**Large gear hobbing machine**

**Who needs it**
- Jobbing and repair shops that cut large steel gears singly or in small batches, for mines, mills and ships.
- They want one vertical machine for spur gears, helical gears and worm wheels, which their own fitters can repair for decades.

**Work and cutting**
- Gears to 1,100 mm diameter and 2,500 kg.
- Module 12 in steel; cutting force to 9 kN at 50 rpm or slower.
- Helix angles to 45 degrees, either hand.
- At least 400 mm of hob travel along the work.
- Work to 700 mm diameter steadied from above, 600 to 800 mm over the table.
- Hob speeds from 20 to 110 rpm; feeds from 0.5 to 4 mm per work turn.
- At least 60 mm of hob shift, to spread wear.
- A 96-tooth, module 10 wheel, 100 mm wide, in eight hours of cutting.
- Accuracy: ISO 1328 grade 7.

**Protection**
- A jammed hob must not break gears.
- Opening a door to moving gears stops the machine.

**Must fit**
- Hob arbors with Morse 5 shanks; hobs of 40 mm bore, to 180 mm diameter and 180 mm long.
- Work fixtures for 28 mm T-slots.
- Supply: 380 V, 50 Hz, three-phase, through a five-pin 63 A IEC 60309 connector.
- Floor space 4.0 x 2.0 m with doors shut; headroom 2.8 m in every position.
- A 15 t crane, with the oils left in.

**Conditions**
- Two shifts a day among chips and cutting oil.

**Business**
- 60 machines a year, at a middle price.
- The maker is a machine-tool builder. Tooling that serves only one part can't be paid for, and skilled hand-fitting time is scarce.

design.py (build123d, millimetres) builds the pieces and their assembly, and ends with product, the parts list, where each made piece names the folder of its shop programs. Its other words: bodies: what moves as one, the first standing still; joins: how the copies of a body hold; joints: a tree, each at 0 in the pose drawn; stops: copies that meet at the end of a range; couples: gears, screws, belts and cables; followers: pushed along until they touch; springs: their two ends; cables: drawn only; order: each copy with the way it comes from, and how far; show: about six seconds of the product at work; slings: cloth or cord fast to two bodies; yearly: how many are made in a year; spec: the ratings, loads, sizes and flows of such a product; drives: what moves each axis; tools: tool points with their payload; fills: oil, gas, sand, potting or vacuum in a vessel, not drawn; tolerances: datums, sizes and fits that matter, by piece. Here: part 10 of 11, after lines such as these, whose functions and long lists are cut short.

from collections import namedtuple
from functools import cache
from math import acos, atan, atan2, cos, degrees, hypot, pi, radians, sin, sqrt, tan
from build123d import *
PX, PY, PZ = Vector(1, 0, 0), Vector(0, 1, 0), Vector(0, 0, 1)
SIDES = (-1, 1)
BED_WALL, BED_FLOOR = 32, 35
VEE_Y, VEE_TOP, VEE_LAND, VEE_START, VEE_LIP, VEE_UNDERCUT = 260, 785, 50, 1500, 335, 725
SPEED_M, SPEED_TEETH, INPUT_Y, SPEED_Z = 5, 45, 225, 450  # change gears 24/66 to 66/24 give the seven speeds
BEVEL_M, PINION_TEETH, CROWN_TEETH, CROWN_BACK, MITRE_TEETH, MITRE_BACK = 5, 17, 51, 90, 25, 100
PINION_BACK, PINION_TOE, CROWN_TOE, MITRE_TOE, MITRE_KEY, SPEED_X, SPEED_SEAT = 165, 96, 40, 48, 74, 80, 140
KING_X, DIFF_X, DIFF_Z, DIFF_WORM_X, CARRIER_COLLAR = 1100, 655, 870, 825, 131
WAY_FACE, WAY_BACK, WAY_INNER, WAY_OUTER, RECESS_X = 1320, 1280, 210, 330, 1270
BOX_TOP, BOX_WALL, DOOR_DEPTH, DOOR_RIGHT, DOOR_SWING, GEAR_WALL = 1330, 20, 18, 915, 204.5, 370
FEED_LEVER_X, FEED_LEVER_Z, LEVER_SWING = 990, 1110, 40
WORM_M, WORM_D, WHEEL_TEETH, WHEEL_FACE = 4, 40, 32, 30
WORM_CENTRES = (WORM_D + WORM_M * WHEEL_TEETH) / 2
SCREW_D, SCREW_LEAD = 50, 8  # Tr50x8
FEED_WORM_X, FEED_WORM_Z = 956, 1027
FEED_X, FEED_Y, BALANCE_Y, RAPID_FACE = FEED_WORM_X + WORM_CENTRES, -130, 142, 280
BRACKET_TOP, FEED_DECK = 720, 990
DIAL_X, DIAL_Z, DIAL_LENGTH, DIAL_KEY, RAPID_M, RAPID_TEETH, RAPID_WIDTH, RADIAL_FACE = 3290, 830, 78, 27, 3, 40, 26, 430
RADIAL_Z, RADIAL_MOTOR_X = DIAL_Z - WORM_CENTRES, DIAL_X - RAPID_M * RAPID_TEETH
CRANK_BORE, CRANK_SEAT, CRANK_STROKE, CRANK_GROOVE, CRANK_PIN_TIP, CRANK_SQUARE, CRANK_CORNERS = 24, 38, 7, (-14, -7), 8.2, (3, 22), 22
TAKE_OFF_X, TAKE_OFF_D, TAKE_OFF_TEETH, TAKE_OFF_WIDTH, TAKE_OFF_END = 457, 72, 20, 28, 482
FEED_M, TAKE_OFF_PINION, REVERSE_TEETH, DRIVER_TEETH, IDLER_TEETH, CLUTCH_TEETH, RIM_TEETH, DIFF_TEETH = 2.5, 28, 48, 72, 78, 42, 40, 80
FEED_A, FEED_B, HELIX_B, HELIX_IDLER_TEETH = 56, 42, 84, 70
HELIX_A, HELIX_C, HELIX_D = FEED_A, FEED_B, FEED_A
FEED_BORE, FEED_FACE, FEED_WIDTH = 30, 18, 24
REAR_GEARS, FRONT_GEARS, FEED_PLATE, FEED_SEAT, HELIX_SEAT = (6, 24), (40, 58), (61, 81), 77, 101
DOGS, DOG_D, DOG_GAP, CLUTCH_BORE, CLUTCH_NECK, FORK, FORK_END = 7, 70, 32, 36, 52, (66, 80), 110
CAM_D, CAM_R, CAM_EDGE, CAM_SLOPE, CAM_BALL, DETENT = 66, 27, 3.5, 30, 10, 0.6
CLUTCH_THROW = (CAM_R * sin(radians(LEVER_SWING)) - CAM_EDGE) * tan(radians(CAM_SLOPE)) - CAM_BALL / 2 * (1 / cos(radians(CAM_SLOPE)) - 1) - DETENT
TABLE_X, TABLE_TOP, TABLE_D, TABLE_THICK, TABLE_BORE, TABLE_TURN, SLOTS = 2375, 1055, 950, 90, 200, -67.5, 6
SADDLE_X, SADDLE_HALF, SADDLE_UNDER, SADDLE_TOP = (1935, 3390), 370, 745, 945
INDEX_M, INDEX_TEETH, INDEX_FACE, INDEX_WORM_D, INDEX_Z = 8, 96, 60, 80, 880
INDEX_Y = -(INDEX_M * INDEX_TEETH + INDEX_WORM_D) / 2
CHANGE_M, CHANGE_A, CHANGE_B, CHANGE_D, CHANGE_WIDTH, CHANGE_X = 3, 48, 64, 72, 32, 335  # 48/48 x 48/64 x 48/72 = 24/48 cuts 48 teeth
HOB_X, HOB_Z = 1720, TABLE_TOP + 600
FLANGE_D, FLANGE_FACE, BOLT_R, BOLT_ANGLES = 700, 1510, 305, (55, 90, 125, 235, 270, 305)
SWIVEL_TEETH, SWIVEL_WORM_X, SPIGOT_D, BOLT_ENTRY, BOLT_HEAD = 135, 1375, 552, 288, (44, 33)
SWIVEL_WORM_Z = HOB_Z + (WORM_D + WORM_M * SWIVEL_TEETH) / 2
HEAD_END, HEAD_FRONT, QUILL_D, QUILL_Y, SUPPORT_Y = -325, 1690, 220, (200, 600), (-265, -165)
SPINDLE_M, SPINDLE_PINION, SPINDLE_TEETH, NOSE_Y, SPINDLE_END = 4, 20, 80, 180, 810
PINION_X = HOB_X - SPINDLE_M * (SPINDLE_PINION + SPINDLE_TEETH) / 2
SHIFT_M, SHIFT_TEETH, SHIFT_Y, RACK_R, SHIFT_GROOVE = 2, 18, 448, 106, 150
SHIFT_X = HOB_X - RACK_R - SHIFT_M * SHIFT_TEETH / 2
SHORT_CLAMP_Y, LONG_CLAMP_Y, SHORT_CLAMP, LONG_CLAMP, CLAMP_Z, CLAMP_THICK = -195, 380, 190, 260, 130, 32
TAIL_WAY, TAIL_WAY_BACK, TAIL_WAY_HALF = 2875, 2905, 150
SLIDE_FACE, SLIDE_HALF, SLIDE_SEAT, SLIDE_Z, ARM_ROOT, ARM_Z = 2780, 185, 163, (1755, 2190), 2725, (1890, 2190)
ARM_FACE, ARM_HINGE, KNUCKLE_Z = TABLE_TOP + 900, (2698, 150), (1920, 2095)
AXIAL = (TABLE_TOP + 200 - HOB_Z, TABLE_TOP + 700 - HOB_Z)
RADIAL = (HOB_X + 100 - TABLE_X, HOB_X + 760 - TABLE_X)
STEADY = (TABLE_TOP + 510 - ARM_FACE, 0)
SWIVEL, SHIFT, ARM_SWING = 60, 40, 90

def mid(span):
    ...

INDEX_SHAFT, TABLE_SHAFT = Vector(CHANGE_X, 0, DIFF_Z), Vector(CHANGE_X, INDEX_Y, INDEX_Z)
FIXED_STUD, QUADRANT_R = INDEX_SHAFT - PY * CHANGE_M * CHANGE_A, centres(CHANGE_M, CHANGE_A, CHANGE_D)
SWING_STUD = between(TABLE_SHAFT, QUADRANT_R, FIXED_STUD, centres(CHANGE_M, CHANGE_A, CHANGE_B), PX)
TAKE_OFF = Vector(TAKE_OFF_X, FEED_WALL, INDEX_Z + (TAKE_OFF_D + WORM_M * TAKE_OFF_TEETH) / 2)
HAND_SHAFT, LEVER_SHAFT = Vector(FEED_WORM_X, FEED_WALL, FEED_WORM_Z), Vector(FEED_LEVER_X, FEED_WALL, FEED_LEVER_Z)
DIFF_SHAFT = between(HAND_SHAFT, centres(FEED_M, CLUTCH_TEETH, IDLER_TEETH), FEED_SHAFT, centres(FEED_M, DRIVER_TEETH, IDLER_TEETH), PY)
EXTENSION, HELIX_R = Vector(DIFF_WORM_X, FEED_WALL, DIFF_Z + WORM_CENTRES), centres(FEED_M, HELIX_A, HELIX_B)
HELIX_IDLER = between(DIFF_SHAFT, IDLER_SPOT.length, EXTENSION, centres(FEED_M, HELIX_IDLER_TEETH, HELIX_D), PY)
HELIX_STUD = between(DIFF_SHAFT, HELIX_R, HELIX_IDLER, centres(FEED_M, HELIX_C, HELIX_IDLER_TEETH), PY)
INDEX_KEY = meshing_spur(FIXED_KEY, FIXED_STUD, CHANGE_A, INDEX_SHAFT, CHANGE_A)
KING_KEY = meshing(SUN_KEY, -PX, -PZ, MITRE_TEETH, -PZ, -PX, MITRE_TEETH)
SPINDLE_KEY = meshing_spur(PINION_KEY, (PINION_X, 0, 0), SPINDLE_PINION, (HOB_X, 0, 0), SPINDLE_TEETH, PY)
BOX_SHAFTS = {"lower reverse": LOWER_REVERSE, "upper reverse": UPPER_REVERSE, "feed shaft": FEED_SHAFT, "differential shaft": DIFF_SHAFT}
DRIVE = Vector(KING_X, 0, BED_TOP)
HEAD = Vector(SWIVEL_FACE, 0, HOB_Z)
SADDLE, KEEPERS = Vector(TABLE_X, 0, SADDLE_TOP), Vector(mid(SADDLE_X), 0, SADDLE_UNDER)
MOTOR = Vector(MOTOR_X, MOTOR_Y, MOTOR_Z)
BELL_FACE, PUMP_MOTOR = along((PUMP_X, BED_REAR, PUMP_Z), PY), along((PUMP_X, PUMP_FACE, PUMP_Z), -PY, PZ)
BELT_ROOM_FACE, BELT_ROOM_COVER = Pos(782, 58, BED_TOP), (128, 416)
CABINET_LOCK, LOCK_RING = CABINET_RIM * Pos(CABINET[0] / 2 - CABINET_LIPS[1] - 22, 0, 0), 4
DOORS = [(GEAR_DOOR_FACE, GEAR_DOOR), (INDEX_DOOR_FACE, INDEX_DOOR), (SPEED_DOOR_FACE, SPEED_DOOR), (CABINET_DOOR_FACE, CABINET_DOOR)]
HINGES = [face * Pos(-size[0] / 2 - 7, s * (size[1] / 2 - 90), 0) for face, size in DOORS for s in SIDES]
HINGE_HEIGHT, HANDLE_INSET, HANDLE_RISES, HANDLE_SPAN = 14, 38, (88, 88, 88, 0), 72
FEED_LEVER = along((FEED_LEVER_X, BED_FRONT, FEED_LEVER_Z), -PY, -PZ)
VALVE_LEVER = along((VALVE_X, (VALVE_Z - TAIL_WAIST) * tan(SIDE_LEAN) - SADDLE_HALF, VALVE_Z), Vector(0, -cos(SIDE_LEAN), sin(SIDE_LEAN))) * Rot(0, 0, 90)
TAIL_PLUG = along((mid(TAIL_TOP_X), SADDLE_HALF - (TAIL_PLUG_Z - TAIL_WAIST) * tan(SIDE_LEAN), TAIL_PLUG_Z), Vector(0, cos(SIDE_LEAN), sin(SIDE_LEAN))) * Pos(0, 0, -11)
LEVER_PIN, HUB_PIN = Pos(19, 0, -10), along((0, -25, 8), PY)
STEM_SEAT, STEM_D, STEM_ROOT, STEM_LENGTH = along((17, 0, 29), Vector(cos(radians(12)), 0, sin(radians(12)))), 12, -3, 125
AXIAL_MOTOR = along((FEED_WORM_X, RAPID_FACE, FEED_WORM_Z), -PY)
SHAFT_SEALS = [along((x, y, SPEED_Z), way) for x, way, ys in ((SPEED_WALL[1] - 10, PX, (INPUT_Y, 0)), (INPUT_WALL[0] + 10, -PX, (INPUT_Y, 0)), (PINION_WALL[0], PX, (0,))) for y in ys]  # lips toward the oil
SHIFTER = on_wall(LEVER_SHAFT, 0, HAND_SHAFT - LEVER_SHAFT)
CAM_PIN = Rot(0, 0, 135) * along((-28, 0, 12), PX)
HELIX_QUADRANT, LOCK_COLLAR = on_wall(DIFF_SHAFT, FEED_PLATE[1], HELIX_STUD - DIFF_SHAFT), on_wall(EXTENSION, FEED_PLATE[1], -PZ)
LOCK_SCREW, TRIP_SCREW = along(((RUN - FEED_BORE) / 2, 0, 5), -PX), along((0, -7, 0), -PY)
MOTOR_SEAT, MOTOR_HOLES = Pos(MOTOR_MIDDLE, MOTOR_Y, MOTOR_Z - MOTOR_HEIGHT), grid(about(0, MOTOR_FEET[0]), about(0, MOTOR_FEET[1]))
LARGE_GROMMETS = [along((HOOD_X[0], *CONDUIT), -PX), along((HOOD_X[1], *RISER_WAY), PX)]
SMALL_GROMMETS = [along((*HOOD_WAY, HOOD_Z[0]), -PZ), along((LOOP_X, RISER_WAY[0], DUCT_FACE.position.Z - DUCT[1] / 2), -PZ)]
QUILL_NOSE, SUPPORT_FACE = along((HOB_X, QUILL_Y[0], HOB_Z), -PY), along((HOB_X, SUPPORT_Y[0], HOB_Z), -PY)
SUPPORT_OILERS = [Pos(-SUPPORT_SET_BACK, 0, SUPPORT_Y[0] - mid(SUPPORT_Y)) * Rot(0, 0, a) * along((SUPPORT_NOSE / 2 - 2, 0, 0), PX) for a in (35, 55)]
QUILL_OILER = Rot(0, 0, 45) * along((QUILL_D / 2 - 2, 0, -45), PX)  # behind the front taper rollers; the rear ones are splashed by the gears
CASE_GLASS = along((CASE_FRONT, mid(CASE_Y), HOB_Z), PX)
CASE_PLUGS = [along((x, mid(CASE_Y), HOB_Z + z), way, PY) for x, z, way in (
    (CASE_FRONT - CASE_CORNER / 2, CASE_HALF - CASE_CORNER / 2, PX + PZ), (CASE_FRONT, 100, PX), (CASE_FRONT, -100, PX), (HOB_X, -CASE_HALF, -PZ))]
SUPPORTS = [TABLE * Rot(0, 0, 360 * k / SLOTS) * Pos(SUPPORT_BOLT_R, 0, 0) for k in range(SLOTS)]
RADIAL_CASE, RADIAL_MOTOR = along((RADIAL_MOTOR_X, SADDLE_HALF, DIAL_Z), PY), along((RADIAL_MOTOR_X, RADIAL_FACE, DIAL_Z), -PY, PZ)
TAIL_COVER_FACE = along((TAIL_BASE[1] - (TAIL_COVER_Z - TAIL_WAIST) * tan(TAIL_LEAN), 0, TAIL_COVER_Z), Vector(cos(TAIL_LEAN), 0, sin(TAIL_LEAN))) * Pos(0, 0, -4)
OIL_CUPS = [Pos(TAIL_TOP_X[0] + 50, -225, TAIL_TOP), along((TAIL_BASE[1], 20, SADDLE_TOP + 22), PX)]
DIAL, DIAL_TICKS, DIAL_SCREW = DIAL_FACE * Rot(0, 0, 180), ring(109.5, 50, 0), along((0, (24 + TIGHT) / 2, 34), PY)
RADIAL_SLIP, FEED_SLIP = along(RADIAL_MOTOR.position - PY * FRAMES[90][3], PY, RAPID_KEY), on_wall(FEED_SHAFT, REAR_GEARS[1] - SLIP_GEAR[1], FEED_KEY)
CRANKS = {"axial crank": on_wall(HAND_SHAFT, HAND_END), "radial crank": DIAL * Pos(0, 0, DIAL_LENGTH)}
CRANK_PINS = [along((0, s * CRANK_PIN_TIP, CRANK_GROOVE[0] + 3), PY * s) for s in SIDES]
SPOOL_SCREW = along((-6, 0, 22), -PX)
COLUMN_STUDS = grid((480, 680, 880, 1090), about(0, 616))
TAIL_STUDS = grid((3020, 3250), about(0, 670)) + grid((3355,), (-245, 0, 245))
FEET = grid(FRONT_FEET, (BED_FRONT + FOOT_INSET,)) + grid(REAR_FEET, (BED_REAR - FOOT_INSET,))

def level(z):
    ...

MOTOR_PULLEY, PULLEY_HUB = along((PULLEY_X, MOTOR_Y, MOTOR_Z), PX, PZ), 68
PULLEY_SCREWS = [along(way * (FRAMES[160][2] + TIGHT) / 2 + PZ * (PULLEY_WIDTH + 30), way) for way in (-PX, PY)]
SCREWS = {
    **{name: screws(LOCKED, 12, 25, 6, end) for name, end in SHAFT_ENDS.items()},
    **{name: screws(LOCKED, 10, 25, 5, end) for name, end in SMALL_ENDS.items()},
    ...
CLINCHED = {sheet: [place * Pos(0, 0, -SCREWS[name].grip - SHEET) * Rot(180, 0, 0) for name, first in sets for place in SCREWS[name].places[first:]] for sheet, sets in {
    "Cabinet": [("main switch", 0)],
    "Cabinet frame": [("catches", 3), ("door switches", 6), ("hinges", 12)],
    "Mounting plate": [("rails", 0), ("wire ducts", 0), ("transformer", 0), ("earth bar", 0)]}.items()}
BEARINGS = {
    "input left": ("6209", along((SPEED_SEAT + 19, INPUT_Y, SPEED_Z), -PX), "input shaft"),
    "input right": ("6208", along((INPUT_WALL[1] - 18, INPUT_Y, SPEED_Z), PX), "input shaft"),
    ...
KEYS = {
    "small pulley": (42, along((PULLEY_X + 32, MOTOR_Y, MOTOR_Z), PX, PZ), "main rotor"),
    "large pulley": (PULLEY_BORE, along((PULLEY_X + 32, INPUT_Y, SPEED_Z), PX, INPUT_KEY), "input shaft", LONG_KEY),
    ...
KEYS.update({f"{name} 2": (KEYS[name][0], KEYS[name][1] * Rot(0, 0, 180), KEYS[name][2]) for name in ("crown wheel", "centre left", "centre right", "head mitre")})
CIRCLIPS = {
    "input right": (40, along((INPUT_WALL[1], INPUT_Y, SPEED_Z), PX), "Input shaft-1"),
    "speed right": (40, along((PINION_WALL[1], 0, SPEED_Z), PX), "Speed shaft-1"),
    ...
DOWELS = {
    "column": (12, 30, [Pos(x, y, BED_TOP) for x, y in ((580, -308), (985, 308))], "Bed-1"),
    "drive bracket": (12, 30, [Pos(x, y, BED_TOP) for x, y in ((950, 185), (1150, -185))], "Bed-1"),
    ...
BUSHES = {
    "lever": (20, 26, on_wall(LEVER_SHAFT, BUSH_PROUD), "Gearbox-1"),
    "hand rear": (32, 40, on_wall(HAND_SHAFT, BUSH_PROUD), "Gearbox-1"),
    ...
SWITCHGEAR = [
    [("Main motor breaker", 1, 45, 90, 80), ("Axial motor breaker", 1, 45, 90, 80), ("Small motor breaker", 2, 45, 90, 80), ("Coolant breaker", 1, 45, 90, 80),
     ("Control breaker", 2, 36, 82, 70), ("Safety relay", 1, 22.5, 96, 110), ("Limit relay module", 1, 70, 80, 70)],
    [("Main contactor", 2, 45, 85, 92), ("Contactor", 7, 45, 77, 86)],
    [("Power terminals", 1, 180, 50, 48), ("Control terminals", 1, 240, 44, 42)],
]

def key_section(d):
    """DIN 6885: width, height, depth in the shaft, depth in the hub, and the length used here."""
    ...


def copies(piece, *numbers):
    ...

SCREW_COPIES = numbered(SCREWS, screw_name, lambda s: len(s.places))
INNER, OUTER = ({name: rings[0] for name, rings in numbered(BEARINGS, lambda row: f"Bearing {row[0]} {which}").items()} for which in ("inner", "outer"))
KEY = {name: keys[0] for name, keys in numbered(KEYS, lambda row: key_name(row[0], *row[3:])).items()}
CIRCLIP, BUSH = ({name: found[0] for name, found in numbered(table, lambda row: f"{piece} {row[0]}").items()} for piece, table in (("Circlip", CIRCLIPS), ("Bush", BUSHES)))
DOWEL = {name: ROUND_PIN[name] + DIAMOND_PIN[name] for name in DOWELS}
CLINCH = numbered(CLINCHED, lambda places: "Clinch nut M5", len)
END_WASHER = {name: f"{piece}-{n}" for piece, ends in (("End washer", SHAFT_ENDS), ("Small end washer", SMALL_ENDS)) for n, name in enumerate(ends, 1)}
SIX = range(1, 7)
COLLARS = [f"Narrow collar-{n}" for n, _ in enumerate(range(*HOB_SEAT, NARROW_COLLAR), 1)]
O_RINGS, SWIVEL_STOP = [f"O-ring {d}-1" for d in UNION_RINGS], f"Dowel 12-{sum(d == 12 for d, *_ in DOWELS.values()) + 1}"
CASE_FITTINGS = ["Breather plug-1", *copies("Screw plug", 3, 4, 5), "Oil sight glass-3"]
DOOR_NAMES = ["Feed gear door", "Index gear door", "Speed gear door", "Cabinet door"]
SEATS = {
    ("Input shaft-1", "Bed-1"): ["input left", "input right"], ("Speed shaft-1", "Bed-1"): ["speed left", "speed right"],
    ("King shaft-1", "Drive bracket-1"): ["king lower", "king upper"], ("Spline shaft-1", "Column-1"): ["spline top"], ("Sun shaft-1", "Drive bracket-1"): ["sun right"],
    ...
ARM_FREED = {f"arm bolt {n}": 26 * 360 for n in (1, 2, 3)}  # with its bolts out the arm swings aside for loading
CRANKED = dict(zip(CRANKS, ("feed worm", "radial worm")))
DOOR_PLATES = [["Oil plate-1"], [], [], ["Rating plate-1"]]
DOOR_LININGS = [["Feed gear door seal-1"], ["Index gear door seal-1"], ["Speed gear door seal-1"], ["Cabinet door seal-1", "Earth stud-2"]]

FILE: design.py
# Keyed hubs are light drive fits, and their keys carry the torque; the lamp switch snaps into its cut-out; the work arbor grips by its taper
PRESSED = [
    ("Shear pin-1", "Shear collar-1"), ("Core plug-5", "Tailstock column-1"),
    ("Core plug-1", "Bed-1"), ("Core plug-2", "Hob head-1"), ("Core plug-3", "Hob head-1"), ("Core plug-4", "Tailstock column-1"), ("Small pulley-1", "Main motor shaft-1"),
    ("Crown wheel-1", "King shaft-1"), ("Mitre gear-1", "King shaft-1"), ("Mitre gear-2", "Sun shaft-1"),
    ("Mitre gear-3", "Sun shaft-1"), ("Mitre gear-4", "Sun stub-1"), ("Mitre gear-5", "Centre shaft-1"), ("Mitre gear-6", "Centre shaft-1"),
    ("Mitre gear-7", "Pinion shaft-1"), ("Cross pin-1", "Differential carrier-1"), ("Worm wheel-1", "Differential carrier-1"), ("Worm wheel-2", "Radial nut-1"), ("Feed wheel-1", "Feed screw-1"),
    ("Motor hub-1", "Pump motor shaft-1"), ("Rapid coupling-1", "Axial motor shaft-1"), ("Stop pin-1", "Gearbox-1"), ("Stop pin-2", "Tailstock column-1"),
    ("Spindle gear-1", "Spindle-1"), ("Support bush-1", "Outboard support-1"), ("Arm liner-1", "Arm bush-1"), ("Quill seal-1", "Hob head-1"), ("Pinion seal-1", "Hob head-1"),
    *zip(copies("Ball oiler", 1, 2, 3, 4), ("Outboard support-1", "Outboard support-1", "Quill-1", "Arm bush-1")),
    *zip(copies("Planet bush", 1, 2), copies("Planet gear", 1, 2)), *[(bush, "Saddle-1") for bush in copies("Radial worm bush", 1, 2)],
    ("Index sleeve-1", "Index worm-1"), ("Shaft guard tube-1", "Tube flange-1"), ("Work arbor-1", "Arbor base-1"), ("Dial-1", "Radial worm-1"), ("Rapid gear-1", "Radial worm-1"),
    *[(pin, "Dial-1") for pin in copies("Crank pin", 3, 4)], *[(pin, "Hand feed shaft-1") for pin in copies("Crank pin", 1, 2)],
    ("Index wheel-1", "Table-1"), ("Coolant hose tail-1", "Carriage-1"),
    ("Radial slip hub-1", "Radial motor shaft-1"), ("Arm pin-1", "Arm plate-1"), ("Lamp switch-1", "Button housing-1"), ("Arm stop pin-1", "Arm plate-1"),
    (SWIVEL_STOP, "Carriage-1"), ("Oil cup-1", "Tailstock column-1"), ("Oil cup-2", "Tailstock column-1"),
    ("Nose seal-1", "Nose ring-1"), ("Tail seal-1", "Spindle cap-1"), ("Shaft seal-6", "Tube flange-1"), ("Coolant nozzle-1", "Hob head-1"),
    *[(nut, f"{sheet}-1") for sheet, nuts in CLINCH.items() for nut in nuts],
    ("Cam ball-1", "Shifter arm-1"), ("Cam pin-1", "Clutch cam-1"), ("Cam pin-1", "Lever shaft-1"), ("Hub pin-1", "Lever shaft-1"), ("Hub pin-1", "Feed lever hub-1"),
    *[(pin, "Lock collar-1") for pin in copies("Lock pin", 1, 2)], ("Lever stem-1", "Feed lever hub-1"), ("Lever stem-2", "Valve lever hub-1"),
    *[(seal, "Bed-1") for seal in copies("Shaft seal", *range(1, len(SHAFT_SEALS) + 1))], *[(bush, "Column-1") for bush in copies("Cable bush", 1, 2)],
    *[(dowel, row[-1]) for name, row in DOWELS.items() for dowel in DOWEL[name]], *[(BUSH[name], row[-1]) for name, row in BUSHES.items()],
]
PANEL_DEVICES = [*copies("Stop button", 1, 2, 3), *copies("Start button", 1, 2), *copies("Jog button", 1, 2, 3, 4), *copies("Selector switch", 1, 2), *copies("Emergency stop", 1, 2)]
JOINS = [
    *[[a, b, "press"] for a, b in PRESSED],
    # Inner rings are pressed on; outer rings are push fits in H7 bores
    *[[rings[name], seat, "press"] for seats, names in SEATS.items() for name in names for rings, seat in zip((INNER, OUTER), seats)],
    # Stitch welds
    ["Belt guard band-1", "Belt guard side-1", "weld"], ["Belt guard band-1", "Belt guard back-1", "weld"], ["Splash sheet-1", "Riser duct-1", "weld"],
    *[[f"Hinge leaf-{n}", f"{DOOR_NAMES[(n - 1) // 2]}-1", "weld"] for n in range(1, len(HINGES) + 1)],
    ["Rating plate-1", "Cabinet door-1", "glue"], ["Oil plate-1", "Feed gear door-1", "glue"], ["Table seal-1", "Saddle-1", "glue"],
    *[["Bellows-1", frame, "glue"] for frame in copies("Bellows frame", 1, 2)], *[[f"{door} seal-1", f"{door}-1", "glue"] for door in DOOR_NAMES],
    ["Cabinet frame-1", "Cabinet-1", "weld"], ["Earth stud-1", "Cabinet-1", "weld"], ["Earth stud-2", "Cabinet door-1", "weld"],
    *[[device, f"DIN rail-{n}", "snap"] for n, row in enumerate(SWITCHGEAR, 1) for piece, count, *_ in row for device in copies(piece, *range(1, count + 1))],
]


def hinge(name, on, at, axis, moves=None, **more):
    return {"name": name, "type": "hinge", "on": on, "moves": moves or name, "at": list(at), "axis": list(axis), **more}


def slide(name, on, moves, at, axis, travel, **more):
    return {"name": name, "type": "slide", "on": on, "moves": moves, "at": list(at), "axis": list(axis), "range": list(travel), **more}


def outward(place):
    return place.z_axis.direction


JOINTS = [
    slide("axial feed", "frame", "carriage", (WAY_FACE, 0, HOB_Z), PZ, AXIAL),
    slide("radial feed", "frame", "saddle", (mid(SADDLE_X), 0, VEE_TOP), PX, RADIAL, after={"axial feed": AXIAL[1]}),  # the work supports pass under the raised head
    slide("tailstock", "saddle", "tailstock slide", (TAIL_WAY, 0, mid(ARM_Z)), PZ, STEADY, after={**ARM_FREED, "arm swing": ARM_SWING}),  # else it ends on the work arbor
    hinge("arm swing", "tailstock slide", (*ARM_HINGE, mid(KNUCKLE_Z)), -PZ, "arm", range=[0, ARM_SWING], holds_by="hand", after=ARM_FREED),
    *[hinge(name, "tailstock slide", place.position, outward(place), type="screw", pitch=2, range=[0, turn], comes_out=True) for (name, turn), place in zip(ARM_FREED.items(), SCREWS["arm"].places)],
    hinge("swivel", "carriage", HEAD, PX, "head", range=[-SWIVEL, SWIVEL], holds_by=["Swivel bolt-2", "Carriage-1"]),
    slide("hob shift", "head", "quill", (HOB_X, LONG_CLAMP_Y, HOB_Z), PY, (-SHIFT, SHIFT), holds_by=["Quill clamp-1", "Quill-1"]),
    hinge("hob spindle", "quill", (HOB_X, mid(QUILL_Y), HOB_Z), PY, "spindle"),
    hinge("table", "saddle", SADDLE, PZ),
    hinge("pinion shaft", "head", (PINION_X, MITRE_BACK, HOB_Z), PY),
    hinge("centre shaft", "carriage", (WAY_FACE, 0, HOB_Z), PX),
    hinge("sliding mitre", "carriage", (KING_X, 0, HOB_Z + 150), PZ),
    hinge("king shaft", "frame", DRIVE, PZ),
    hinge("speed shaft", "frame", (500, 0, SPEED_Z), PX),
    hinge("input shaft", "frame", (500, INPUT_Y, SPEED_Z), PX),
    hinge("main rotor", "frame", MOTOR, PX),
    hinge("sun shaft", "frame", (DIFF_WORM_X, 0, DIFF_Z), PX),
    hinge("front planet", "frame", (DIFF_X, -MITRE_KEY, DIFF_Z), PY),
    hinge("rear planet", "frame", (DIFF_X, MITRE_KEY, DIFF_Z), PY),
    hinge("index shaft", "frame", INDEX_SHAFT, PX),
    hinge("fixed sleeve", "frame", FIXED_STUD, PX),
    hinge("swing sleeve", "frame", SWING_STUD, PX),
    hinge("table shaft", "frame", TABLE_SHAFT, PX),
    hinge("index worm", "saddle", (TABLE_X, INDEX_Y, INDEX_Z), PX),
    hinge("feed screw", "frame", (FEED_X, FEED_Y, FEED_DECK), PZ),
    hinge("feed worm", "frame", (FEED_WORM_X, FEED_Y, FEED_WORM_Z), PY),
    hinge("radial nut", "saddle", (DIAL_X, 0, RADIAL_Z), PX),
    hinge("radial worm", "saddle", (DIAL_X, 0, DIAL_Z), PY),
    hinge("radial rotor", "saddle", RADIAL_MOTOR.position, PY),
    *[slide(name, CRANKED[name], name, (place * level(CRANK_GROOVE[0])).position, outward(place), (-CRANK_STROKE, 0), type="turn-slide") for name, place in CRANKS.items()],
    hinge("swivel worm", "carriage", (SWIVEL_WORM_X, 0, SWIVEL_WORM_Z), PY),
    hinge("shift pinion", "head", (SHIFT_X, SHIFT_Y, HOB_Z), PZ),
    hinge("pump rotor", "frame", PUMP_MOTOR.position, PY),
    *[hinge(name, "frame", centre - PY * mid(FEED_PLATE), PY) for name, centre in {"take-off shaft": TAKE_OFF, **BOX_SHAFTS}.items()],
    *[hinge(name, "frame", centre - PY * mid(REAR_GEARS), PY) for name, centre in (("feed idler", DIFF_SHAFT), ("clutch gear", HAND_SHAFT))],

    *[hinge(name, "frame", centre - PY * (HELIX_SEAT + FEED_FACE), PY) for name, centre in (("helix sleeve", HELIX_STUD), ("helix idler", HELIX_IDLER), ("lock sleeve", EXTENSION))],
    hinge("feed lever", "frame", FEED_LEVER.position, outward(FEED_LEVER), range=[-LEVER_SWING, LEVER_SWING], holds_by=["Clutch cam-1", "Cam ball-1"]),
    slide("shifter", "frame", "shifter", LEVER_SHAFT - PY * FORK[1], -PY, (-CLUTCH_THROW, DETENT)),
    slide("feed clutch", "feed worm", "feed clutch", HAND_SHAFT - PY * FORK[0], -PY, (-CLUTCH_THROW, DETENT)),
    hinge("valve lever", "saddle", VALVE_LEVER.position, outward(VALVE_LEVER), range=[-LEVER_SWING, LEVER_SWING], holds_by=["Tailstock valve-1", "Valve spool-1"]),
    *[hinge(door.lower(), "frame", (place * Pos(0, 0, HINGE_HEIGHT)).position, -PZ, range=[0, DOOR_SWING], holds_by="hand", **first)
      for door, place, first in zip(DOOR_NAMES, HINGES[::2], ({}, {}, {}, {"after": {"cabinet lock": 90}}))],
    hinge("cabinet lock", "cabinet door", (CABINET_LOCK * level(10)).position, -PY, range=[0, 90], holds_by=["Lock tongue-1", "Lock housing-1"]),
]

# Follower, driver, ratio, and the pair that meshes. The differential's worm holds its carrier still, as for spur gears.
TRAINS = [
    ("pinion shaft", "hob spindle", -SPINDLE_TEETH / SPINDLE_PINION, "Pinion shaft-1", "Spindle gear-1"),
    ("centre shaft", "pinion shaft", 1, "Mitre gear-6", "Mitre gear-7"),
    ("sliding mitre", "centre shaft", -1, "Sliding mitre-1", "Mitre gear-5"),
    ("king shaft", "sliding mitre", 1, "Spline shaft-1", "Sliding mitre-1"),
    ("speed shaft", "king shaft", CROWN_TEETH / PINION_TEETH, "Bevel pinion-1", "Crown wheel-1"),
    ("input shaft", "speed shaft", -1, "Speed gear-1", "Speed gear-2"),
    ("sun shaft", "king shaft", -1, "Mitre gear-2", "Mitre gear-1"),
    ("front planet", "sun shaft", 1, "Planet gear-1", "Mitre gear-3"),
    ("rear planet", "sun shaft", -1, "Planet gear-2", "Mitre gear-3"),
    ("index shaft", "rear planet", 1, "Mitre gear-4", "Planet gear-2"),
    ("fixed sleeve", "index shaft", -1, "Change gear 48-2", "Change gear 48-1"),
    ("swing sleeve", "fixed sleeve", -CHANGE_A / CHANGE_B, "Change gear 64-1", "Change gear 48-3"),
    ("table shaft", "swing sleeve", -CHANGE_A / CHANGE_D, "Change gear 72-1", "Change gear 48-4"),
    ("index worm", "table shaft", 1, "Index sleeve-1", "Table shaft-1"),
    ("table", "index worm", -1 / INDEX_TEETH, "Index wheel-1", "Index worm-1"),
    ("feed screw", "axial feed", -360 / SCREW_LEAD, "Feed screw-1", "Feed nut-1"),
    ("feed worm", "feed screw", WHEEL_TEETH, "Worm shaft-1", "Feed wheel-1"),
    ("take-off shaft", "table shaft", 1 / TAKE_OFF_TEETH, "Take-off wheel-1", "Take-off worm-1"),
    ("lower reverse", "take-off shaft", -TAKE_OFF_PINION / REVERSE_TEETH, "Reverse gear-1", "Take-off shaft-1"),
    ("upper reverse", "lower reverse", -1, "Reverse gear-2", "Reverse gear-1"),
    ("feed shaft", "upper reverse", -FEED_A / FEED_B, "Feed change gear 42-1", "Feed change gear 56-1"),
    ("feed idler", "feed shaft", -DRIVER_TEETH / IDLER_TEETH, "Feed idler-1", "Feed driving gear-1"),
    ("clutch gear", "feed idler", -IDLER_TEETH / CLUTCH_TEETH, "Clutch gear-1", "Feed idler-1"),
    ("differential shaft", "feed worm", -RIM_TEETH / DIFF_TEETH, "Differential gear-1", "Feed clutch-1"),
    ("helix sleeve", "differential shaft", -HELIX_A / HELIX_B, "Feed change gear 84-1", "Feed change gear 56-2"),
    ("helix idler", "helix sleeve", -HELIX_C / HELIX_IDLER_TEETH, "Feed change gear 70-1", "Feed change gear 42-2"),
    ("lock sleeve", "helix idler", -HELIX_IDLER_TEETH / HELIX_D, "Feed change gear 56-3", "Feed change gear 70-1"),
    ("radial nut", "radial feed", 360 / SCREW_LEAD, "Radial nut-1", "Radial screw-1"),
    ("radial worm", "radial nut", WHEEL_TEETH, "Radial worm-1", "Worm wheel-2"),
    ("radial rotor", "radial worm", -1, "Rapid driving gear-1", "Rapid gear-1"),
    ("swivel worm", "swivel", SWIVEL_TEETH, "Swivel worm-1", "Swivel wheel-1"),
    ("shift pinion", "hob shift", 360 / (pi * SHIFT_M * SHIFT_TEETH), "Shift pinion-1", "Quill-1"),
]


def put(names, *moves, **more):
    """A step of assembly; the moves lead from the piece's place outward."""
    step = {"put": [names] if isinstance(names, str) else list(names), **more}
    if len(moves) == 1:
        step.update({"from": list(moves[0].normalized()), "travel": moves[0].length})
    elif moves:
        step["path"] = [list(move) for move in moves]
    return step


def group(name, *steps):
    return {"group": name, "steps": list(steps)}


def screwed(*sets):
    """Steps that drive sets of screws home, one for each way that they point."""
    steps = []
    for name in sets:
        s, ways = SCREWS[name], {}
        if name in END_WASHER:
            steps.append(put(END_WASHER[name], outward(s.places[0]) * 20))
        for copy, place in zip(SCREW_COPIES[name], s.places):
            ways.setdefault(tuple(round(v, 6) for v in outward(place)), []).append(copy)
        steps += [put(names, Vector(way) * (s.length + 1)) for way, names in ways.items()]
    return steps


def screwed_by(name, onward):
    """The same for screws that lie out of the way; onward gives the further moves from a screw's place."""
    s = SCREWS[name]
    return [put(copy, outward(place) * (s.length + 1), *onward(place.position)) for copy, place in zip(SCREW_COPIES[name], s.places)]


def sideways(y, reach):
    return PY * (reach if y > 0 else -reach)


def spoke(at, centre, reach):
    """A move away from an axis that lies along y."""
    return Vector(at.X - centre.position.X, 0, at.Z - centre.position.Z).normalized() * reach


def bearing(name, travel=60, *onward):
    return put([INNER[name], OUTER[name]], outward(BEARINGS[name][1]) * travel, *onward)


def keyed(*names, onward=()):
    return [put(KEY[name], KEYS[name][1].x_axis.direction * (key_section(KEYS[name][0])[2] + 1.5 if onward else 12), *onward) for name in names]


def clipped(name, travel=60, *onward):
    return put(CIRCLIP[name], outward(CIRCLIPS[name][1]) * travel, *onward)


def pinned(*names):
    return [put(DOWEL[name], outward(DOWELS[name][2][0]) * 40) for name in names]


def built(name, steps, *moves, **more):
    """A group that is built aside and then put in."""
    return [group(name, *steps), put("@" + name, *moves, **more)]


def with_nuts(sheet):
    return [put(f"{sheet}-1"), put(CLINCH[sheet], outward(CLINCHED[sheet][0]) * 20)]


def door_steps(n, *more, hooked=()):
    way = outward(DOORS[n][0])
    return [group(DOOR_NAMES[n].lower(), put(f"{DOOR_NAMES[n]}-1"), *[put([f"Hinge foot-{k}", f"Hinge leaf-{k}"], DOORS[n][0].x_axis.direction * -40) for k in (2 * n + 1, 2 * n + 2)],
                  put(f"Door handle-{n + 1}", way * 40), put(SCREW_COPIES["handles"][2 * n:2 * n + 2], way * -30), *[put(name, way * 20) for name in DOOR_PLATES[n]],
                  put(DOOR_LININGS[n], way * -30), *more),
            put("@" + DOOR_NAMES[n].lower(), *hooked, way * 200)]


def lever_steps(n, place):
    way = outward(place * STEM_SEAT)
    return [put(f"Lever stem-{n}", way * 30), put(f"Ball knob-{n}", way * 30)]


def slip_steps(name, gear, place, n):
    """The gear is clamped in its slip hub and the torque is set; then the hub goes on its shaft."""
    way = outward(place)
    return [*built(f"{name.lower()} slip hub", [put(f"{name} slip hub-1"), put(gear, way * 60), put(f"Slip nut-{n}", way * 40)], way * -80),
            put(f"Set screw M6x8-{16 + n}", place.x_axis.direction * -130)]


def crank_steps(n, place):
    return [put(f"Ejector spring-{n}", outward(place) * 60), put(f"Crank square-{n}", outward(place) * 60), *[put(f"Crank pin-{k}", outward(place * at) * 40) for k, at in enumerate(CRANK_PINS, 2 * n - 1)]]


OUT = -PY * 220
ORDER = [
    put("Bed-1"), *[put(bolt, PZ * (BED_FLOOR + 1), sideways(y, 100)) for bolt, (_, y) in zip(SCREW_COPIES["feet"], FEET)], put("Core plug-1", -PY * 30), put("Dog rail-1", -PY * 100), *screwed("dog rail"),
    put("Belt guard strip-1", PY * 40), *screwed("guard strip"),
    *[put(f"Dog nut-{n}", PX * s * 80, -PY * 300) for n, s in enumerate(SIDES, 1)], put(copies("Bed dog", 1, 2), -PY * 60), *screwed("bed dogs"),
    put(copies("Chip screen", 1, 2, 3), PZ * 400), *screwed("screens"),
    # Shafts in the bed
    *[put(copies("Shaft seal", *numbers), -PX * 1000) for numbers in ((5,), (3, 4), (1, 2))],
    bearing("input right", 40, -PY * 100, PZ * 400), put("Large pulley-1", PY * (BELT_ROOM_FACE.position.Y - INPUT_Y), PZ * 500),
    group("input shaft", put("Input shaft-1"), *keyed("large pulley")), put("@input shaft", -PX * 900), bearing("input left", 200), clipped("input right", 20, PZ * 100, -PY * 100, PZ * 300),
    put("Speed shaft-1", -PX * 1100), bearing("speed left", 200), bearing("speed right", 190, PZ * 400), clipped("speed right", 170, PZ * 400),
    put(copies("Bearing cap", 1, 2), -PX * 200), *screwed("speed caps"), *keyed("input gear"), *keyed("bevel pinion", onward=(PX * 130, PZ * 400)),
    put("Bevel pinion-1", PX * 130, PZ * 400), put(END_WASHER["bevel pinion"], PX * 60, PZ * 400), *screwed_by("bevel pinion", lambda at: [PX * 30, PZ * 400]),
    put("Speed gear-1", -PX * 200), put("Speed gear-2", -PX * 200), *keyed("shear collar", onward=(-PX * 200,)),
    *built("shear collar", [put("Shear collar-1"), put("Shear pin-1", PX * 40)], -PX * 200), *screwed("input gear", "speed gear"),
    put(END_WASHER["large pulley"], PX, PZ * 70, -PY * 230, -PX * 60, PZ * 400), *screwed_by("large pulley", lambda at: [PZ * 70, -PY * 230, -PX * 60, PZ * 400]),
    # Drive bracket with king shaft, differential and feed worm
    group("drive bracket", put("Drive bracket-1"), bearing("king upper", 40), bearing("feed thrust", 150), put("Thrust cap-1", PZ * 100), *screwed("thrust cap"),
          group("sun shaft", put("Sun shaft-1"), bearing("sun right", 100), *keyed("sun drive"), put("Mitre gear-2", PX * 100), clipped("sun drive")), put("@sun shaft", PX * 600),
          put("Mitre gear-1", PX * 250), group("king shaft", put("King shaft-1"), *keyed("king mitre"), put("King muff-1", PZ * 100), put("Set screw M6x8-6", KING_KEY * 20)),
          put("@king shaft", PZ * 650),
          bearing("king lower", 100), *keyed("crown wheel", "crown wheel 2"), put("Crown wheel-1", -PZ * 100), *screwed("crown wheel"),
          bearing("carrier right", 200), group("carrier", put("Differential carrier-1"), *keyed("carrier"), put("Worm wheel-1", PX * 100)), put("@carrier", -PX * 250),
          *keyed("sun right"), put("Mitre gear-3", -PX * 250), clipped("sun right", 250),
          *[step for n, s in enumerate(SIDES, 1) for step in built(f"planet {n}", [put(f"Planet gear-{n}"), put(f"Planet bush-{n}", PY * s * 80)], -PX * 250)], put("Cross pin-1", -PY * 300),
          put("Set screw M8x12-1", PZ * 40), *pinned("carrier cover"),
          group("carrier cover", put("Carrier cover-1"), put("Sun stub-1", -PX * 150), *keyed("sun left"), put("Mitre gear-4", PX * 100), clipped("sun left")),
          put("@carrier cover", -PX * 150), *screwed("carrier cover"),
          group("pedestal", put("Pedestal-1"), bearing("carrier left")), put("@pedestal", -PX * 150),
          put("Worm shaft-2", PY * 400, lead=pi * WORM_M, at=[DIFF_WORM_X, 0, DIFF_Z + WORM_CENTRES]), bearing("diff worm front"), bearing("diff worm rear"),
          clipped("diff worm front"), clipped("diff worm rear"), *keyed("diff worm"), put("Shaft muff-1", -PY * 100),
          put("Feed wheel-1", PZ * 100), put("Worm shaft-1", -PY * 300, lead=pi * WORM_M, at=[FEED_WORM_X, FEED_Y, FEED_WORM_Z]),
          bearing("feed worm front"), bearing("feed worm rear"), clipped("feed worm front"), clipped("feed worm rear"),
          *keyed("hand shaft", "rapid worm", onward=(PZ * 100,)), put("Safety coupling-1", PY * 100)),
    put("Belt room gasket-1", PZ * 40), put("Belt room cover-1", PZ * 40), *screwed("belt room cover"),
    *pinned("drive bracket", "pedestal", "column"), put("@drive bracket", PZ * 500), *screwed("drive bracket", "pedestal"),
    put(["Balance cylinder-1", "Balance plunger-1"], PZ * 500), *screwed("balance"), put("Oil distributor-1", PZ * 400), *screwed("distributor"),
    put(copies("Stud M24", *range(1, 9)), PZ * 60), put("Column-1", PZ * 1300),
    *[put(f"Nut M24-{n}", PZ * 80, -PX * (x - 470), sideways(y, -158), -PX * 500) for n, (x, y) in enumerate(COLUMN_STUDS, 1)], put("Recess cover-1", PX * 150), *screwed("recess cover"),
    put("Recess hatch-1", PX * 150), *screwed("hatch"),
    # Carriage and head
    group("carriage", put("Carriage-1"),
          *[put(f"Swivel bolt-{n}", -PX * 250, turn={"at": list(HEAD), "axis": list(PX), "angle": (BOLT_ENTRY - BOLT_ANGLES[n - 1] + 180) % 360 - 180}) for n in (3, 2, 1, 4, 5, 6)],
          bearing("sliding lower", 260), put("Sliding mitre-1", -PZ * 400), bearing("sliding upper"), put("Locknut KM14-1", PZ * 50), put("Feed nut-1", -PZ * 150), *screwed("feed nut"),
          group("centre sleeve", put("Centre sleeve-1"), put("Centre shaft-1", PX * 300), bearing("centre left", 100), bearing("centre right", 100), *keyed("centre left", "centre left 2", "centre right", "centre right 2"),
                put("Mitre gear-5", -PX * 100), put("Mitre gear-6", PX * 100), clipped("centre left"), clipped("centre right")), put("@centre sleeve", PX * 450), *screwed("centre sleeve"),
          put("Chip apron-1", -PX * 60), *screwed("apron"), put("Gib stud-1", -PZ * 30), put("Nut M10-3", -PZ * 40), put("Gib-1", -PZ * 30, -PX * 100), put("Nut M10-4", -PZ * 20),
          put("Coolant hose tail-1", -PX * 20, PY * 150), put(SWIVEL_STOP, PX * 40),
          put("Bellows frame-1", PZ * 30), *screwed("bellows foot"), put(copies("Column felt", 1, 2), -PZ * 30), put(copies("Column wiper", 1, 2), -PZ * 30), *screwed("column wipers")),
    put("Bellows frame-2", PX * 200), *screwed("bellows top"),
    put("@carriage", PX * 520), put("Carriage keeper-1", -PY * 100), put("Carriage keeper-2", PY * 100),
    *screwed_by("carriage keepers", lambda at: [-PX * 14, sideways(at.Y, 100)]), *screwed_by("plunger", lambda at: [-PY * at.Y, -PX * 900]),
    put("Spline shaft-1", PZ * 1450), bearing("spline top", 220), clipped("spline top", 200), put("Set screw M6x8-7", KING_KEY * 20, PZ * 120, -PX * 900),
    group("feed screw", put("Feed screw-1"), *keyed("feed wheel")), put("@feed screw", PZ * 1500), bearing("feed top", 220), clipped("feed top", 200),
    put("Locknut KM8-1", -PZ * 40, PX * 130, PZ * 240, PY * 64, -PX * 900),
    group("head", put("Hob head-1"), put(copies("Core plug", 2, 3), -PY * 80), put("Coolant nozzle-1", PX * 100), put("Mitre gear-7", -PY * 40, -PX * 250),
          group("pinion shaft", put("Pinion shaft-1"), put("Pinion seal-1", -PY * 900), bearing("pinion middle", -480), *keyed("head mitre", "head mitre 2")), put("@pinion shaft", PY * 1100),
          clipped("head mitre", 420), bearing("pinion front", 80), clipped("pinion front"), put("Head cap-1", -PY * 60), *screwed("head cap"),
          put("Mitre cover gasket-1", PX * 120), put("Mitre cover-1", PX * 120), *screwed("mitre cover"),
          group("quill", put("Quill-1"), bearing("spindle front"), bearing("spindle rear"), put("Spindle-1", -PY * 650),
                *built("nose ring", [put("Nose ring-1"), put("Nose seal-1", PY * 30)], -PY * 50), *screwed("nose ring"),
                put("Ball oiler-3", outward(QUILL_NOSE * QUILL_OILER) * 30)), put("@quill", PY * 600), put("Quill seal-1", PY * 300),
                *keyed("spindle gear 1", "spindle gear 2", onward=(PY * 250,)), put("Spindle gear-1", PY * 250), put("Locknut KM14-2", PY * 180),
          put("Shift pinion-1", PZ * 300), put("Set screw M8x12-2", PX * 100),
          *pinned("gear cover"), put("Gear cover-1", PY * 150), *screwed("gear cover"), bearing("pinion rear"), clipped("pinion rear"), put("Pinion cap-1", PY * 100),
          *[put(name, outward(port) * 30) for name, port in zip(CASE_FITTINGS, (*CASE_PLUGS, CASE_GLASS))],
          *built("spindle cap", [put("Spindle cap-1"), put("Tail seal-1", -PY * 30)], PY * 100), *screwed("pinion cap", "spindle cap"),
          *built("hob arbor", [put("Hob arbor-1"), put("Hob key-1", SPINDLE_KEY * 20), *[put(name, -PY * 420) for name in (*COLLARS, "Hob nut-1")]], -PY * 700), put("Drawbar-1", PY * 600),
          group("outboard support", put("Outboard support-1"), put("Support bush-1", -PY * 120), put("Support ring-1", -PY * 40), *screwed("support ring"),
                *[put(f"Ball oiler-{n}", outward(SUPPORT_FACE * oiler) * 30) for n, oiler in enumerate(SUPPORT_OILERS, 1)]), put("@outboard support", -PY * 220),
          put(copies("Support clamp", 1, 2) + copies("Quill clamp", 1, 2), PX * 200), *screwed("short clamps", "long clamps"), put("Swivel wheel-1", -PX * 60), *screwed("swivel wheel")),
    put(O_RINGS, PX * 200), put("@head", PX * 250), put(copies("Washer M20", *SIX), PX * 40), put(copies("Nut M20", *SIX), PX * 40),
    put("Swivel worm-1", -PY * 520, lead=pi * WORM_M, at=[SWIVEL_WORM_X, 0, SWIVEL_WORM_Z]), put("Swivel bush-1", -PY * 100), *screwed("swivel bush"),
    put("Bellows-1", PX * 200),
    # Gearbox and index gears
    put("Index muff-1", -PX * 120), put("Set screw M6x8-8", INDEX_KEY * 20, -PX * 200), put("Shaft muff-2", -PY * 200), *pinned("gearbox"),
    group("gearbox", put("Gearbox-1"), put("Table shaft-1", -PX * 1200), bearing("table shaft left", 100), clipped("table shaft left"), bearing("table shaft right", 900),
          *keyed("take-off worm", onward=(-PY * 200,)), put("Take-off worm-1", PX * 900), clipped("take-off worm", 900), put("Stop pin-1", -PY * 20)),
    put("@gearbox", -PX * 1300), *screwed("gearbox side", "gearbox end"), put("Tube collar-1", PX * 250), *screwed("tube collar"),
    # Feed box and clutch, through the feed gear door
    put("Proximity switch-1", -PY * 40, -PX * 300, OUT), *screwed_by("rapid sensor", lambda at: [-PY * 30, -PX * 300, OUT]),
    *[bearing(f"{name} rear", 200) for name in ("take-off", *BOX_SHAFTS)], put(BUSH["hand rear"], -PY * 220), put(BUSH["lever"], -PY * 40, -PX * 200, OUT), *pinned("feed box"),
    *built("take-off shaft", [put("Take-off shaft-1"), *keyed("take-off wheel"), put("Take-off wheel-1", PY * 60), clipped("take-off wheel")], OUT,
           lead=pi * TAKE_OFF_D * TAKE_OFF_TEETH, at=list(TAKE_OFF)),
    *built("clutch gear", [put("Clutch gear-1"), put(BUSH["clutch gear"], -PY * 40)], -PY * 60, -PX * 200, OUT),
    *built("feed shaft", [put("Feed shaft-1"), *keyed("feed driver"), *slip_steps("Feed", "Feed driving gear-1", FEED_SLIP, 2)], OUT),
    *[step for n, name in enumerate(("lower reverse", "upper reverse"), 1)
      for step in built(name, [put(f"Reverse shaft-{n}"), *keyed(name), put(f"Reverse gear-{n}", PY * 80), clipped(name)], OUT)],
    *built("differential shaft", [put("Differential shaft-1"), *keyed("differential gear"), put("Differential gear-1", PY * 80), clipped("differential gear"),
                                  *built("feed idler", [put("Feed idler-1"), put(BUSH["idler"], -PY * 40)], PY * 60), clipped("differential shaft")], -PY * 80, -PX * 60, OUT),
    put("Feed clutch-1", -PY * 50, Vector(-160, 0, -100), OUT),
    *built("hand feed shaft", [put("Hand feed shaft-1"), put(BUSH["hand front"], PY * 320), *keyed("hand muff", "clutch"), *crank_steps(1, CRANKS["axial crank"])], -PY * 400),
    clipped("hand shaft", 30, Vector(-160, 0, -100), OUT),
    put("Clutch cam-1", -PY * 20, PZ * 130, -PX * 250, OUT),
    *built("shifter", [put("Shifter arm-1"), put("Cam ball-1", PY * 20)], -PY * (DETENT + 0.05), SHIFTER.x_axis.direction * -130, -PX * 330, OUT), put("Clutch spring-1", PZ * 100, PY * 30, -PX * 250, OUT),
    *built("lever", [put("Lever shaft-1"), put("Feed lever hub-1", -PY * 30), put("Hub pin-1", outward(FEED_LEVER * HUB_PIN) * 60)], OUT),
    put("Cam pin-1", outward(SHIFTER * CAM_PIN) * 65, PZ * 90, -PY * 60, -PX * 400, OUT), *lever_steps(1, FEED_LEVER), put("Lever plate-1", -PY * 10), *screwed("feed plate"),
    *built("worm extension", [put("Worm extension-1"), *keyed("extension")], -PY * 500),
    *built("feed box", [put("Feed box-1"), *[bearing(f"{name} front", 100) for name in ("take-off", *BOX_SHAFTS)], put(BUSH["extension"], -PY * 40)], OUT), *screwed("feed box"),
    # Feed and helix change gears
    *keyed("lock collar", "spare end", "feed a", "feed b", "helix a", onward=(OUT,)),
    *built("lock collar", [put("Lock collar-1"), put(copies("Lock pin", 1, 2), -PY * 30)], OUT), put("Set screw M6x8-9", outward(LOCK_COLLAR * LOCK_SCREW) * 20, OUT),
    *built("lock sleeve", [put("Lock sleeve-1"), *keyed("helix d")], OUT),
    *built("helix quadrant", [put("Helix quadrant-1"), put(copies("T-bolt", 1, 2), PY * 100)], OUT), put("Washer M12-5", OUT), *screwed("helix quadrant"), put(copies("Helix stud", 1, 2), OUT),
    *built("helix sleeve", [put("Helix sleeve-1"), *keyed("helix b", "helix c")], OUT), *built("helix idler", [put("Helix sleeve-2"), *keyed("helix idler", "idler spacer")], OUT),
    *[put(name, OUT) for name in (*copies("Feed change gear 56", 3, 1), "Feed change gear 70-1", *copies("Gear spacer", 1, 2, 3, 4), *copies("Feed change gear 42", 1, 2))],
    *screwed("lower reverse", "upper reverse", "feed shaft", "extension"), put("Feed change gear 84-1", OUT), put("Feed change gear 56-2", OUT), *screwed("differential shaft"),
    put(copies("Small end washer", 7, 8), OUT), put(copies("Nut M10", 1, 2), OUT),
    # Index change gears
    put("Index shaft-1", -PX * 400), bearing("index", 300), clipped("index", 300), put("Bearing cap-3", -PX * 300), *screwed("index cap"), put("Gear stud-1", -PX * 300),
    group("quadrant", put("Quadrant-1"), put("Quadrant nut-1", PX * 40), put("Gear stud-2", -PX * 60)), put("@quadrant", -PX * 300), *screwed("quadrant"), *keyed("index gear", "table gear"),
    group("fixed sleeve", put("Gear sleeve-1"), *keyed("fixed inner", "fixed outer")), put("@fixed sleeve", -PX * 300),
    group("swing sleeve", put("Gear sleeve-2"), *keyed("swing inner", "swing outer")), put("@swing sleeve", -PX * 300),
    put("Change gear 72-1", -PX * 100, PY * 40, -PX * 200), *[put(gear, -PX * 300) for gear in (*copies("Change gear 48", 1, 2, 4, 3), "Change gear 64-1")],
    *screwed("index gear", "table gear", "fixed stud", "swing stud"),
    # Saddle and table
    group("saddle", put("Saddle-1"), put("Table shim-1", PZ * 60), put(["Table bush-1", "Table seal-1"], PZ * 200), *screwed("table bush"), put("Oil divider-1", PZ * 60), *screwed("divider"),
          group("table", put("Table-1"), *pinned("index wheel"), put("Index wheel-1", -PZ * 150), *screwed("index wheel")), put("@table", PZ * 250), put("Table keeper-1", -PZ * 150), *screwed("table keeper"),
          group("worm housing", put("Worm housing-1"), put("Index worm-1", PX * 750), bearing("index worm left", 120), bearing("index worm right", 100), put("Worm shim-1", PX * 60),
                put("Worm cap-1", PX * 60), *screwed("worm cap"), put("Shaft seal-6", -PX * 100), put("Screw plug-2", -PX * 30), put("Drain plug-3", PZ * 30),
                *keyed("index sleeve"), put("Index sleeve-1", -PX * 80), put("Set screw M6x8-11", -PY * 20), put("Tube flange-1", -PX * 1100), *screwed("tube"), put("Shaft guard tube-1", -PX * 1100)),
          *pinned("worm housing"), put("Worm packing-1", -PY * 200), put("@worm housing", -PY * 200), *screwed("worm housing"), put("Worm cover gasket-1", -PY * 40), put("Worm cover-1", -PY * 40), *screwed("worm cover"),
          *[put(name, -PY * 30) for name in ("Window gasket-1", "Window packing-1", "Oil window-1", "Window gasket-2", "Window frame-1")], *screwed("window"),
          put("Radial worm bush-2", PY * 320), put("Radial worm-1", -PY * 850), put("Radial worm bush-1", -PY * 420),
          bearing("radial worm front", 150), clipped("radial worm", 130), bearing("radial worm rear", 100), put("Worm wheel-2", -PZ * 200),
          *built("radial nut", [put("Radial nut-1"), bearing("radial nut left", -150), put("Wheel spacer-1", PX * 150), *keyed("radial wheel")], -PX * 170, -PZ * 200),
          put("Wheel spacer-2", PX * 120), bearing("radial nut right", 120), put("Locknut KM14-3", PX * 120), put("Wheel pan-1", -PZ * 150), *screwed("wheel pan"),
          put("Dial flange-1", -PY * 130), *screwed("dial flange"), *keyed("dial", "radial gear"), put("Dial-1", -PY * 130), put("Set screw M6x8-10", outward(DIAL * DIAL_SCREW) * 30),
          *crank_steps(2, CRANKS["radial crank"]), put("Rapid gear-1", PY * 60), put("Set screw M6x8-13", PZ * 70),
          put(copies("Saddle keeper", 1, 2), -PZ * 100), *screwed("saddle keepers"), put("Radial gear case-1", PY * 80), *screwed("radial case"),
          group("radial motor", put(["Radial motor-1", "Radial motor shaft-1"]), *keyed("radial motor"), *slip_steps("Radial", "Rapid driving gear-1", RADIAL_SLIP, 1)), put("@radial motor", PY * 100),
          *screwed_by("radial motor", lambda at: [spoke(at, RADIAL_MOTOR, 30), PY * 300]),
          *[put(copies(piece, *ends), way * 40) for piece in ("Way felt", "Way wiper") for ends, way in (((1, 2), PX), ((3, 4), -PX))],
          *built("manifold", [put("Oil manifold-1"), put("Metering screw-1", -PX * 20)], PX * 40), *screwed("wipers", "manifold"), put(copies("Limit switch", 1, 2), -PY * 40), *screwed("limit switch")),
    put("@saddle", PX * 2600), put("Radial screw-1", PX * 950), *keyed("radial screw"), put("Screw bracket-1", PX * 100), *screwed_by("screw bracket", lambda at: [PZ * 300]), put("Locknut KM8-2", PX * 40),
    *[put(f"T-nut-{n}", place.x_axis.direction * 185, PZ * 100) for n, place in enumerate(SUPPORTS, 1)], put(copies("Work support", *SIX), PZ * 100),
    *screwed_by("supports", lambda at: [Vector(TABLE_X - at.X, -at.Y, 0), PZ * 400]),
    *built("work arbor", [put("Arbor base-1"), put("Work arbor-1", PZ * 250), *screwed("work arbor")], PZ * 400), *screwed("arbor base"), put("Work nut-1", PZ * 200),
    # Tailstock
    put(["Tailstock cylinder-1", "Tailstock rod-1"], PZ * 100), *screwed("ram"), put(copies("Stud M24", *range(9, 16)), PZ * 60),
    group("tailstock", put("Tailstock column-1"), put(["Tailstock valve-1", "Valve spool-1"], outward(VALVE_LEVER) * -150, -PZ * 800), *screwed("valve"),
          put("Stop pin-2", outward(VALVE_LEVER) * 20),
          put("Lever plate-2", outward(VALVE_LEVER) * 20), *screwed("valve plate"), put("Valve lever hub-1", outward(VALVE_LEVER) * 40),
          put("Set screw M6x8-14", outward(VALVE_LEVER * SPOOL_SCREW) * 50), *lever_steps(2, VALVE_LEVER)),
    *pinned("tailstock"), put("@tailstock", PZ * 1100), *[put(f"Nut M24-{n}", PZ * 35, sideways(y, 300) if abs(y) > 300 else PX * 300) for n, (_, y) in enumerate(TAIL_STUDS, 9)],
    put("Tailstock slide-1", -PX * 220, PZ * 400), put("Front slide keeper-1", PZ * 320), put("Rear slide keeper-1", PZ * 320), *screwed("slide keepers", "ram rod"), put("Core plug-4", PZ * 100),
    put("Core plug-5", outward(TAIL_PLUG) * 30), *screwed("saddle plugs", "bank plugs"),
    put("Arm plate-1", -PX * 100), *screwed_by("arm plate", lambda at: [-PX * 30, PZ * 400]), put("Tailstock arm-1", -PX * 120), put(["Arm pin-1", "Arm stop pin-1"], PZ * 320), put("Set screw M6x8-12", PY * 30), *screwed("arm"),
    *built("arm bush", [put("Arm bush-1"), put("Arm liner-1", -PZ * 90), put("Ball oiler-4", PZ * 30)], -PZ * 85, -PY * 200),
    *screwed_by("arm bush", lambda at: [-PZ * 30, -PY * 300]), *[put(f"Oil cup-{n}", outward(place) * 40) for n, place in enumerate(OIL_CUPS, 1)],
    put("Tailstock cover-1", outward(TAIL_COVER_FACE) * 40), *screwed("tail cover"),
    # Oil and coolant
    *built("valve block", [put("Valve block-1"), put("Flow regulator-1", PX * 30), put(["Screw plug-1", *copies("Pipe union", 2, 3, 4, 5)], PX * 30), put(["Relief valve-1", "Reducing valve-1"], -PX * 60),
                           put("Pressure switch-1", PZ * 30), put("Pipe union-1", PY * 30)], -PX * 400), *screwed("valve block"), put("Pressure gauge-1", -PX * 60),
    *built("filter", [put("Pressure filter-1"), put("Pipe union-7", -PY * 30), put("Pipe union-8", PY * 30)], -PX * 400), *screwed("filter"),
    put("Oil filler-1", PZ * 90, -PX * 300), put(copies("Oil sight glass", 1, 2), PY * 30),
    put("Drain plug-1", -PY * 30), put(["Drain plug-2", "Pipe union-6"], PY * 30), put("Coolant pump-1", -PY * 400), *screwed("coolant pump"),
    # Motors, pump and guards
    *built("rapid shaft", [put("Rapid shaft-1"), *keyed("rapid muff", "rapid coupling"), put("Rapid coupling-1", PY * 60)], PY * 450),
    group("axial motor", put(["Axial motor-1", "Axial motor shaft-1"]), *keyed("rapid motor")), put("@axial motor", PY * 200),
    *screwed_by("axial motor", lambda at: [spoke(at, AXIAL_MOTOR, 12), PY * 400]), *built("motor base", [put("Motor base-1"), *screwed("jacks")], PY * 60), *screwed("motor base"),
    group("main motor", put(["Main motor-1", "Main motor shaft-1"]), *keyed("small pulley"), put("Small pulley-1", -PX * 130),
          *[put(f"Set screw M8x12-{n}", outward(MOTOR_PULLEY * tip) * 60) for n, tip in enumerate(PULLEY_SCREWS, 3)]), put("@main motor", PZ * 100),
    put(copies("Washer M12", 1, 2, 3, 4), -PZ * 20), *screwed("main motor"), *[put(f"Nut M12-{n}", PZ * 25, sideways(y, 60), PZ * 500) for n, (_, y) in enumerate(MOTOR_HOLES, 1)],
    put("Cable bush-2", PY * 60),
    *built("hood", [put("Motor hood-1"), *[put(name, outward(place) * 20) for name, place in zip(("Large grommet-1", "Large grommet-2", "Small grommet-1"), LARGE_GROMMETS + SMALL_GROMMETS)]], PY * 280),
    *screwed("hood"),
    put(copies("Belt", 1, 2, 3, 4), in_place="wound"),  # endless, laid over the pulleys with the motor slid in
    group("belt guard", put("Belt guard side-1"), put("Belt guard band-1", PX * 40), put("Belt guard back-1", PX * 40)), put("@belt guard", PY * 500), *screwed("belt guard"),
    group("pump", put("Pump bell-1"), put("Pump gasket-1", -PY * 30),
          *built("gear pump", [put(["Gear pump-1", "Gear pump shaft-1"]), put("Pump hub-1", PY * 40), put("Set screw M6x8-15", -PZ * 30)], -PY * 80),
          *screwed("pump"), put("Suction strainer-1", -PY * 30), put("Coupling spider-1", PY * 100),
          *built("pump motor", [put(["Pump motor-1", "Pump motor shaft-1"]), *keyed("pump motor"), put("Motor hub-1", -PY * 40), put("Set screw M6x8-16", -PZ * 30)], PY * 80),
          *screwed_by("pump motor", lambda at: [spoke(at, PUMP_MOTOR, 60)])),
    put("Bell gasket-1", PY * 40), put("@pump", PY * 320), *screwed_by("pump bell", lambda at: [spoke(at, PUMP_MOTOR, 40), PY * 400]),
    put(["Junction box-1", "Bed duct-1"], PY * 20), *screwed("junction box", "duct"), put("Small grommet-2", -PZ * 20), put("Mains inlet plug-1", -PX * 90), *screwed("inlet"),
    put("Supply terminals-1", PY * 120), *screwed("supply terminals"), put("Junction box lid-1", PY * 30), *screwed("junction lid"),
    put("Earth lug-1", PY * 20), put("Toothed washer-1", PY * 20), *screwed("bed earth"),
    group("riser", put("Riser duct-1"), put("Splash sheet-1", -PY * 30)), put("@riser", PZ * 300), *screwed("riser"),
    # Controls, doors and covers
    group("trip rod", put("Trip rod-1"), put("Trip dog-1", PZ * 400), put("Trip bracket-2", PZ * 150), put("Trip bracket-1", -PZ * 150), put("Limit dog-1", -PZ * 100),
          put("Limit dog-2", PZ * 100), put(copies("Set screw M6x8", *range(1, 6)), -PY * 20)),
    *built("cabinet", [*with_nuts("Cabinet"), put("Earth stud-1", PZ * 60, OUT), *built("cabinet frame", with_nuts("Cabinet frame"), OUT)], -PY * 250), put("Cable bush-1", OUT), put(copies("Plate spacer", 1, 2, 3, 4), OUT),
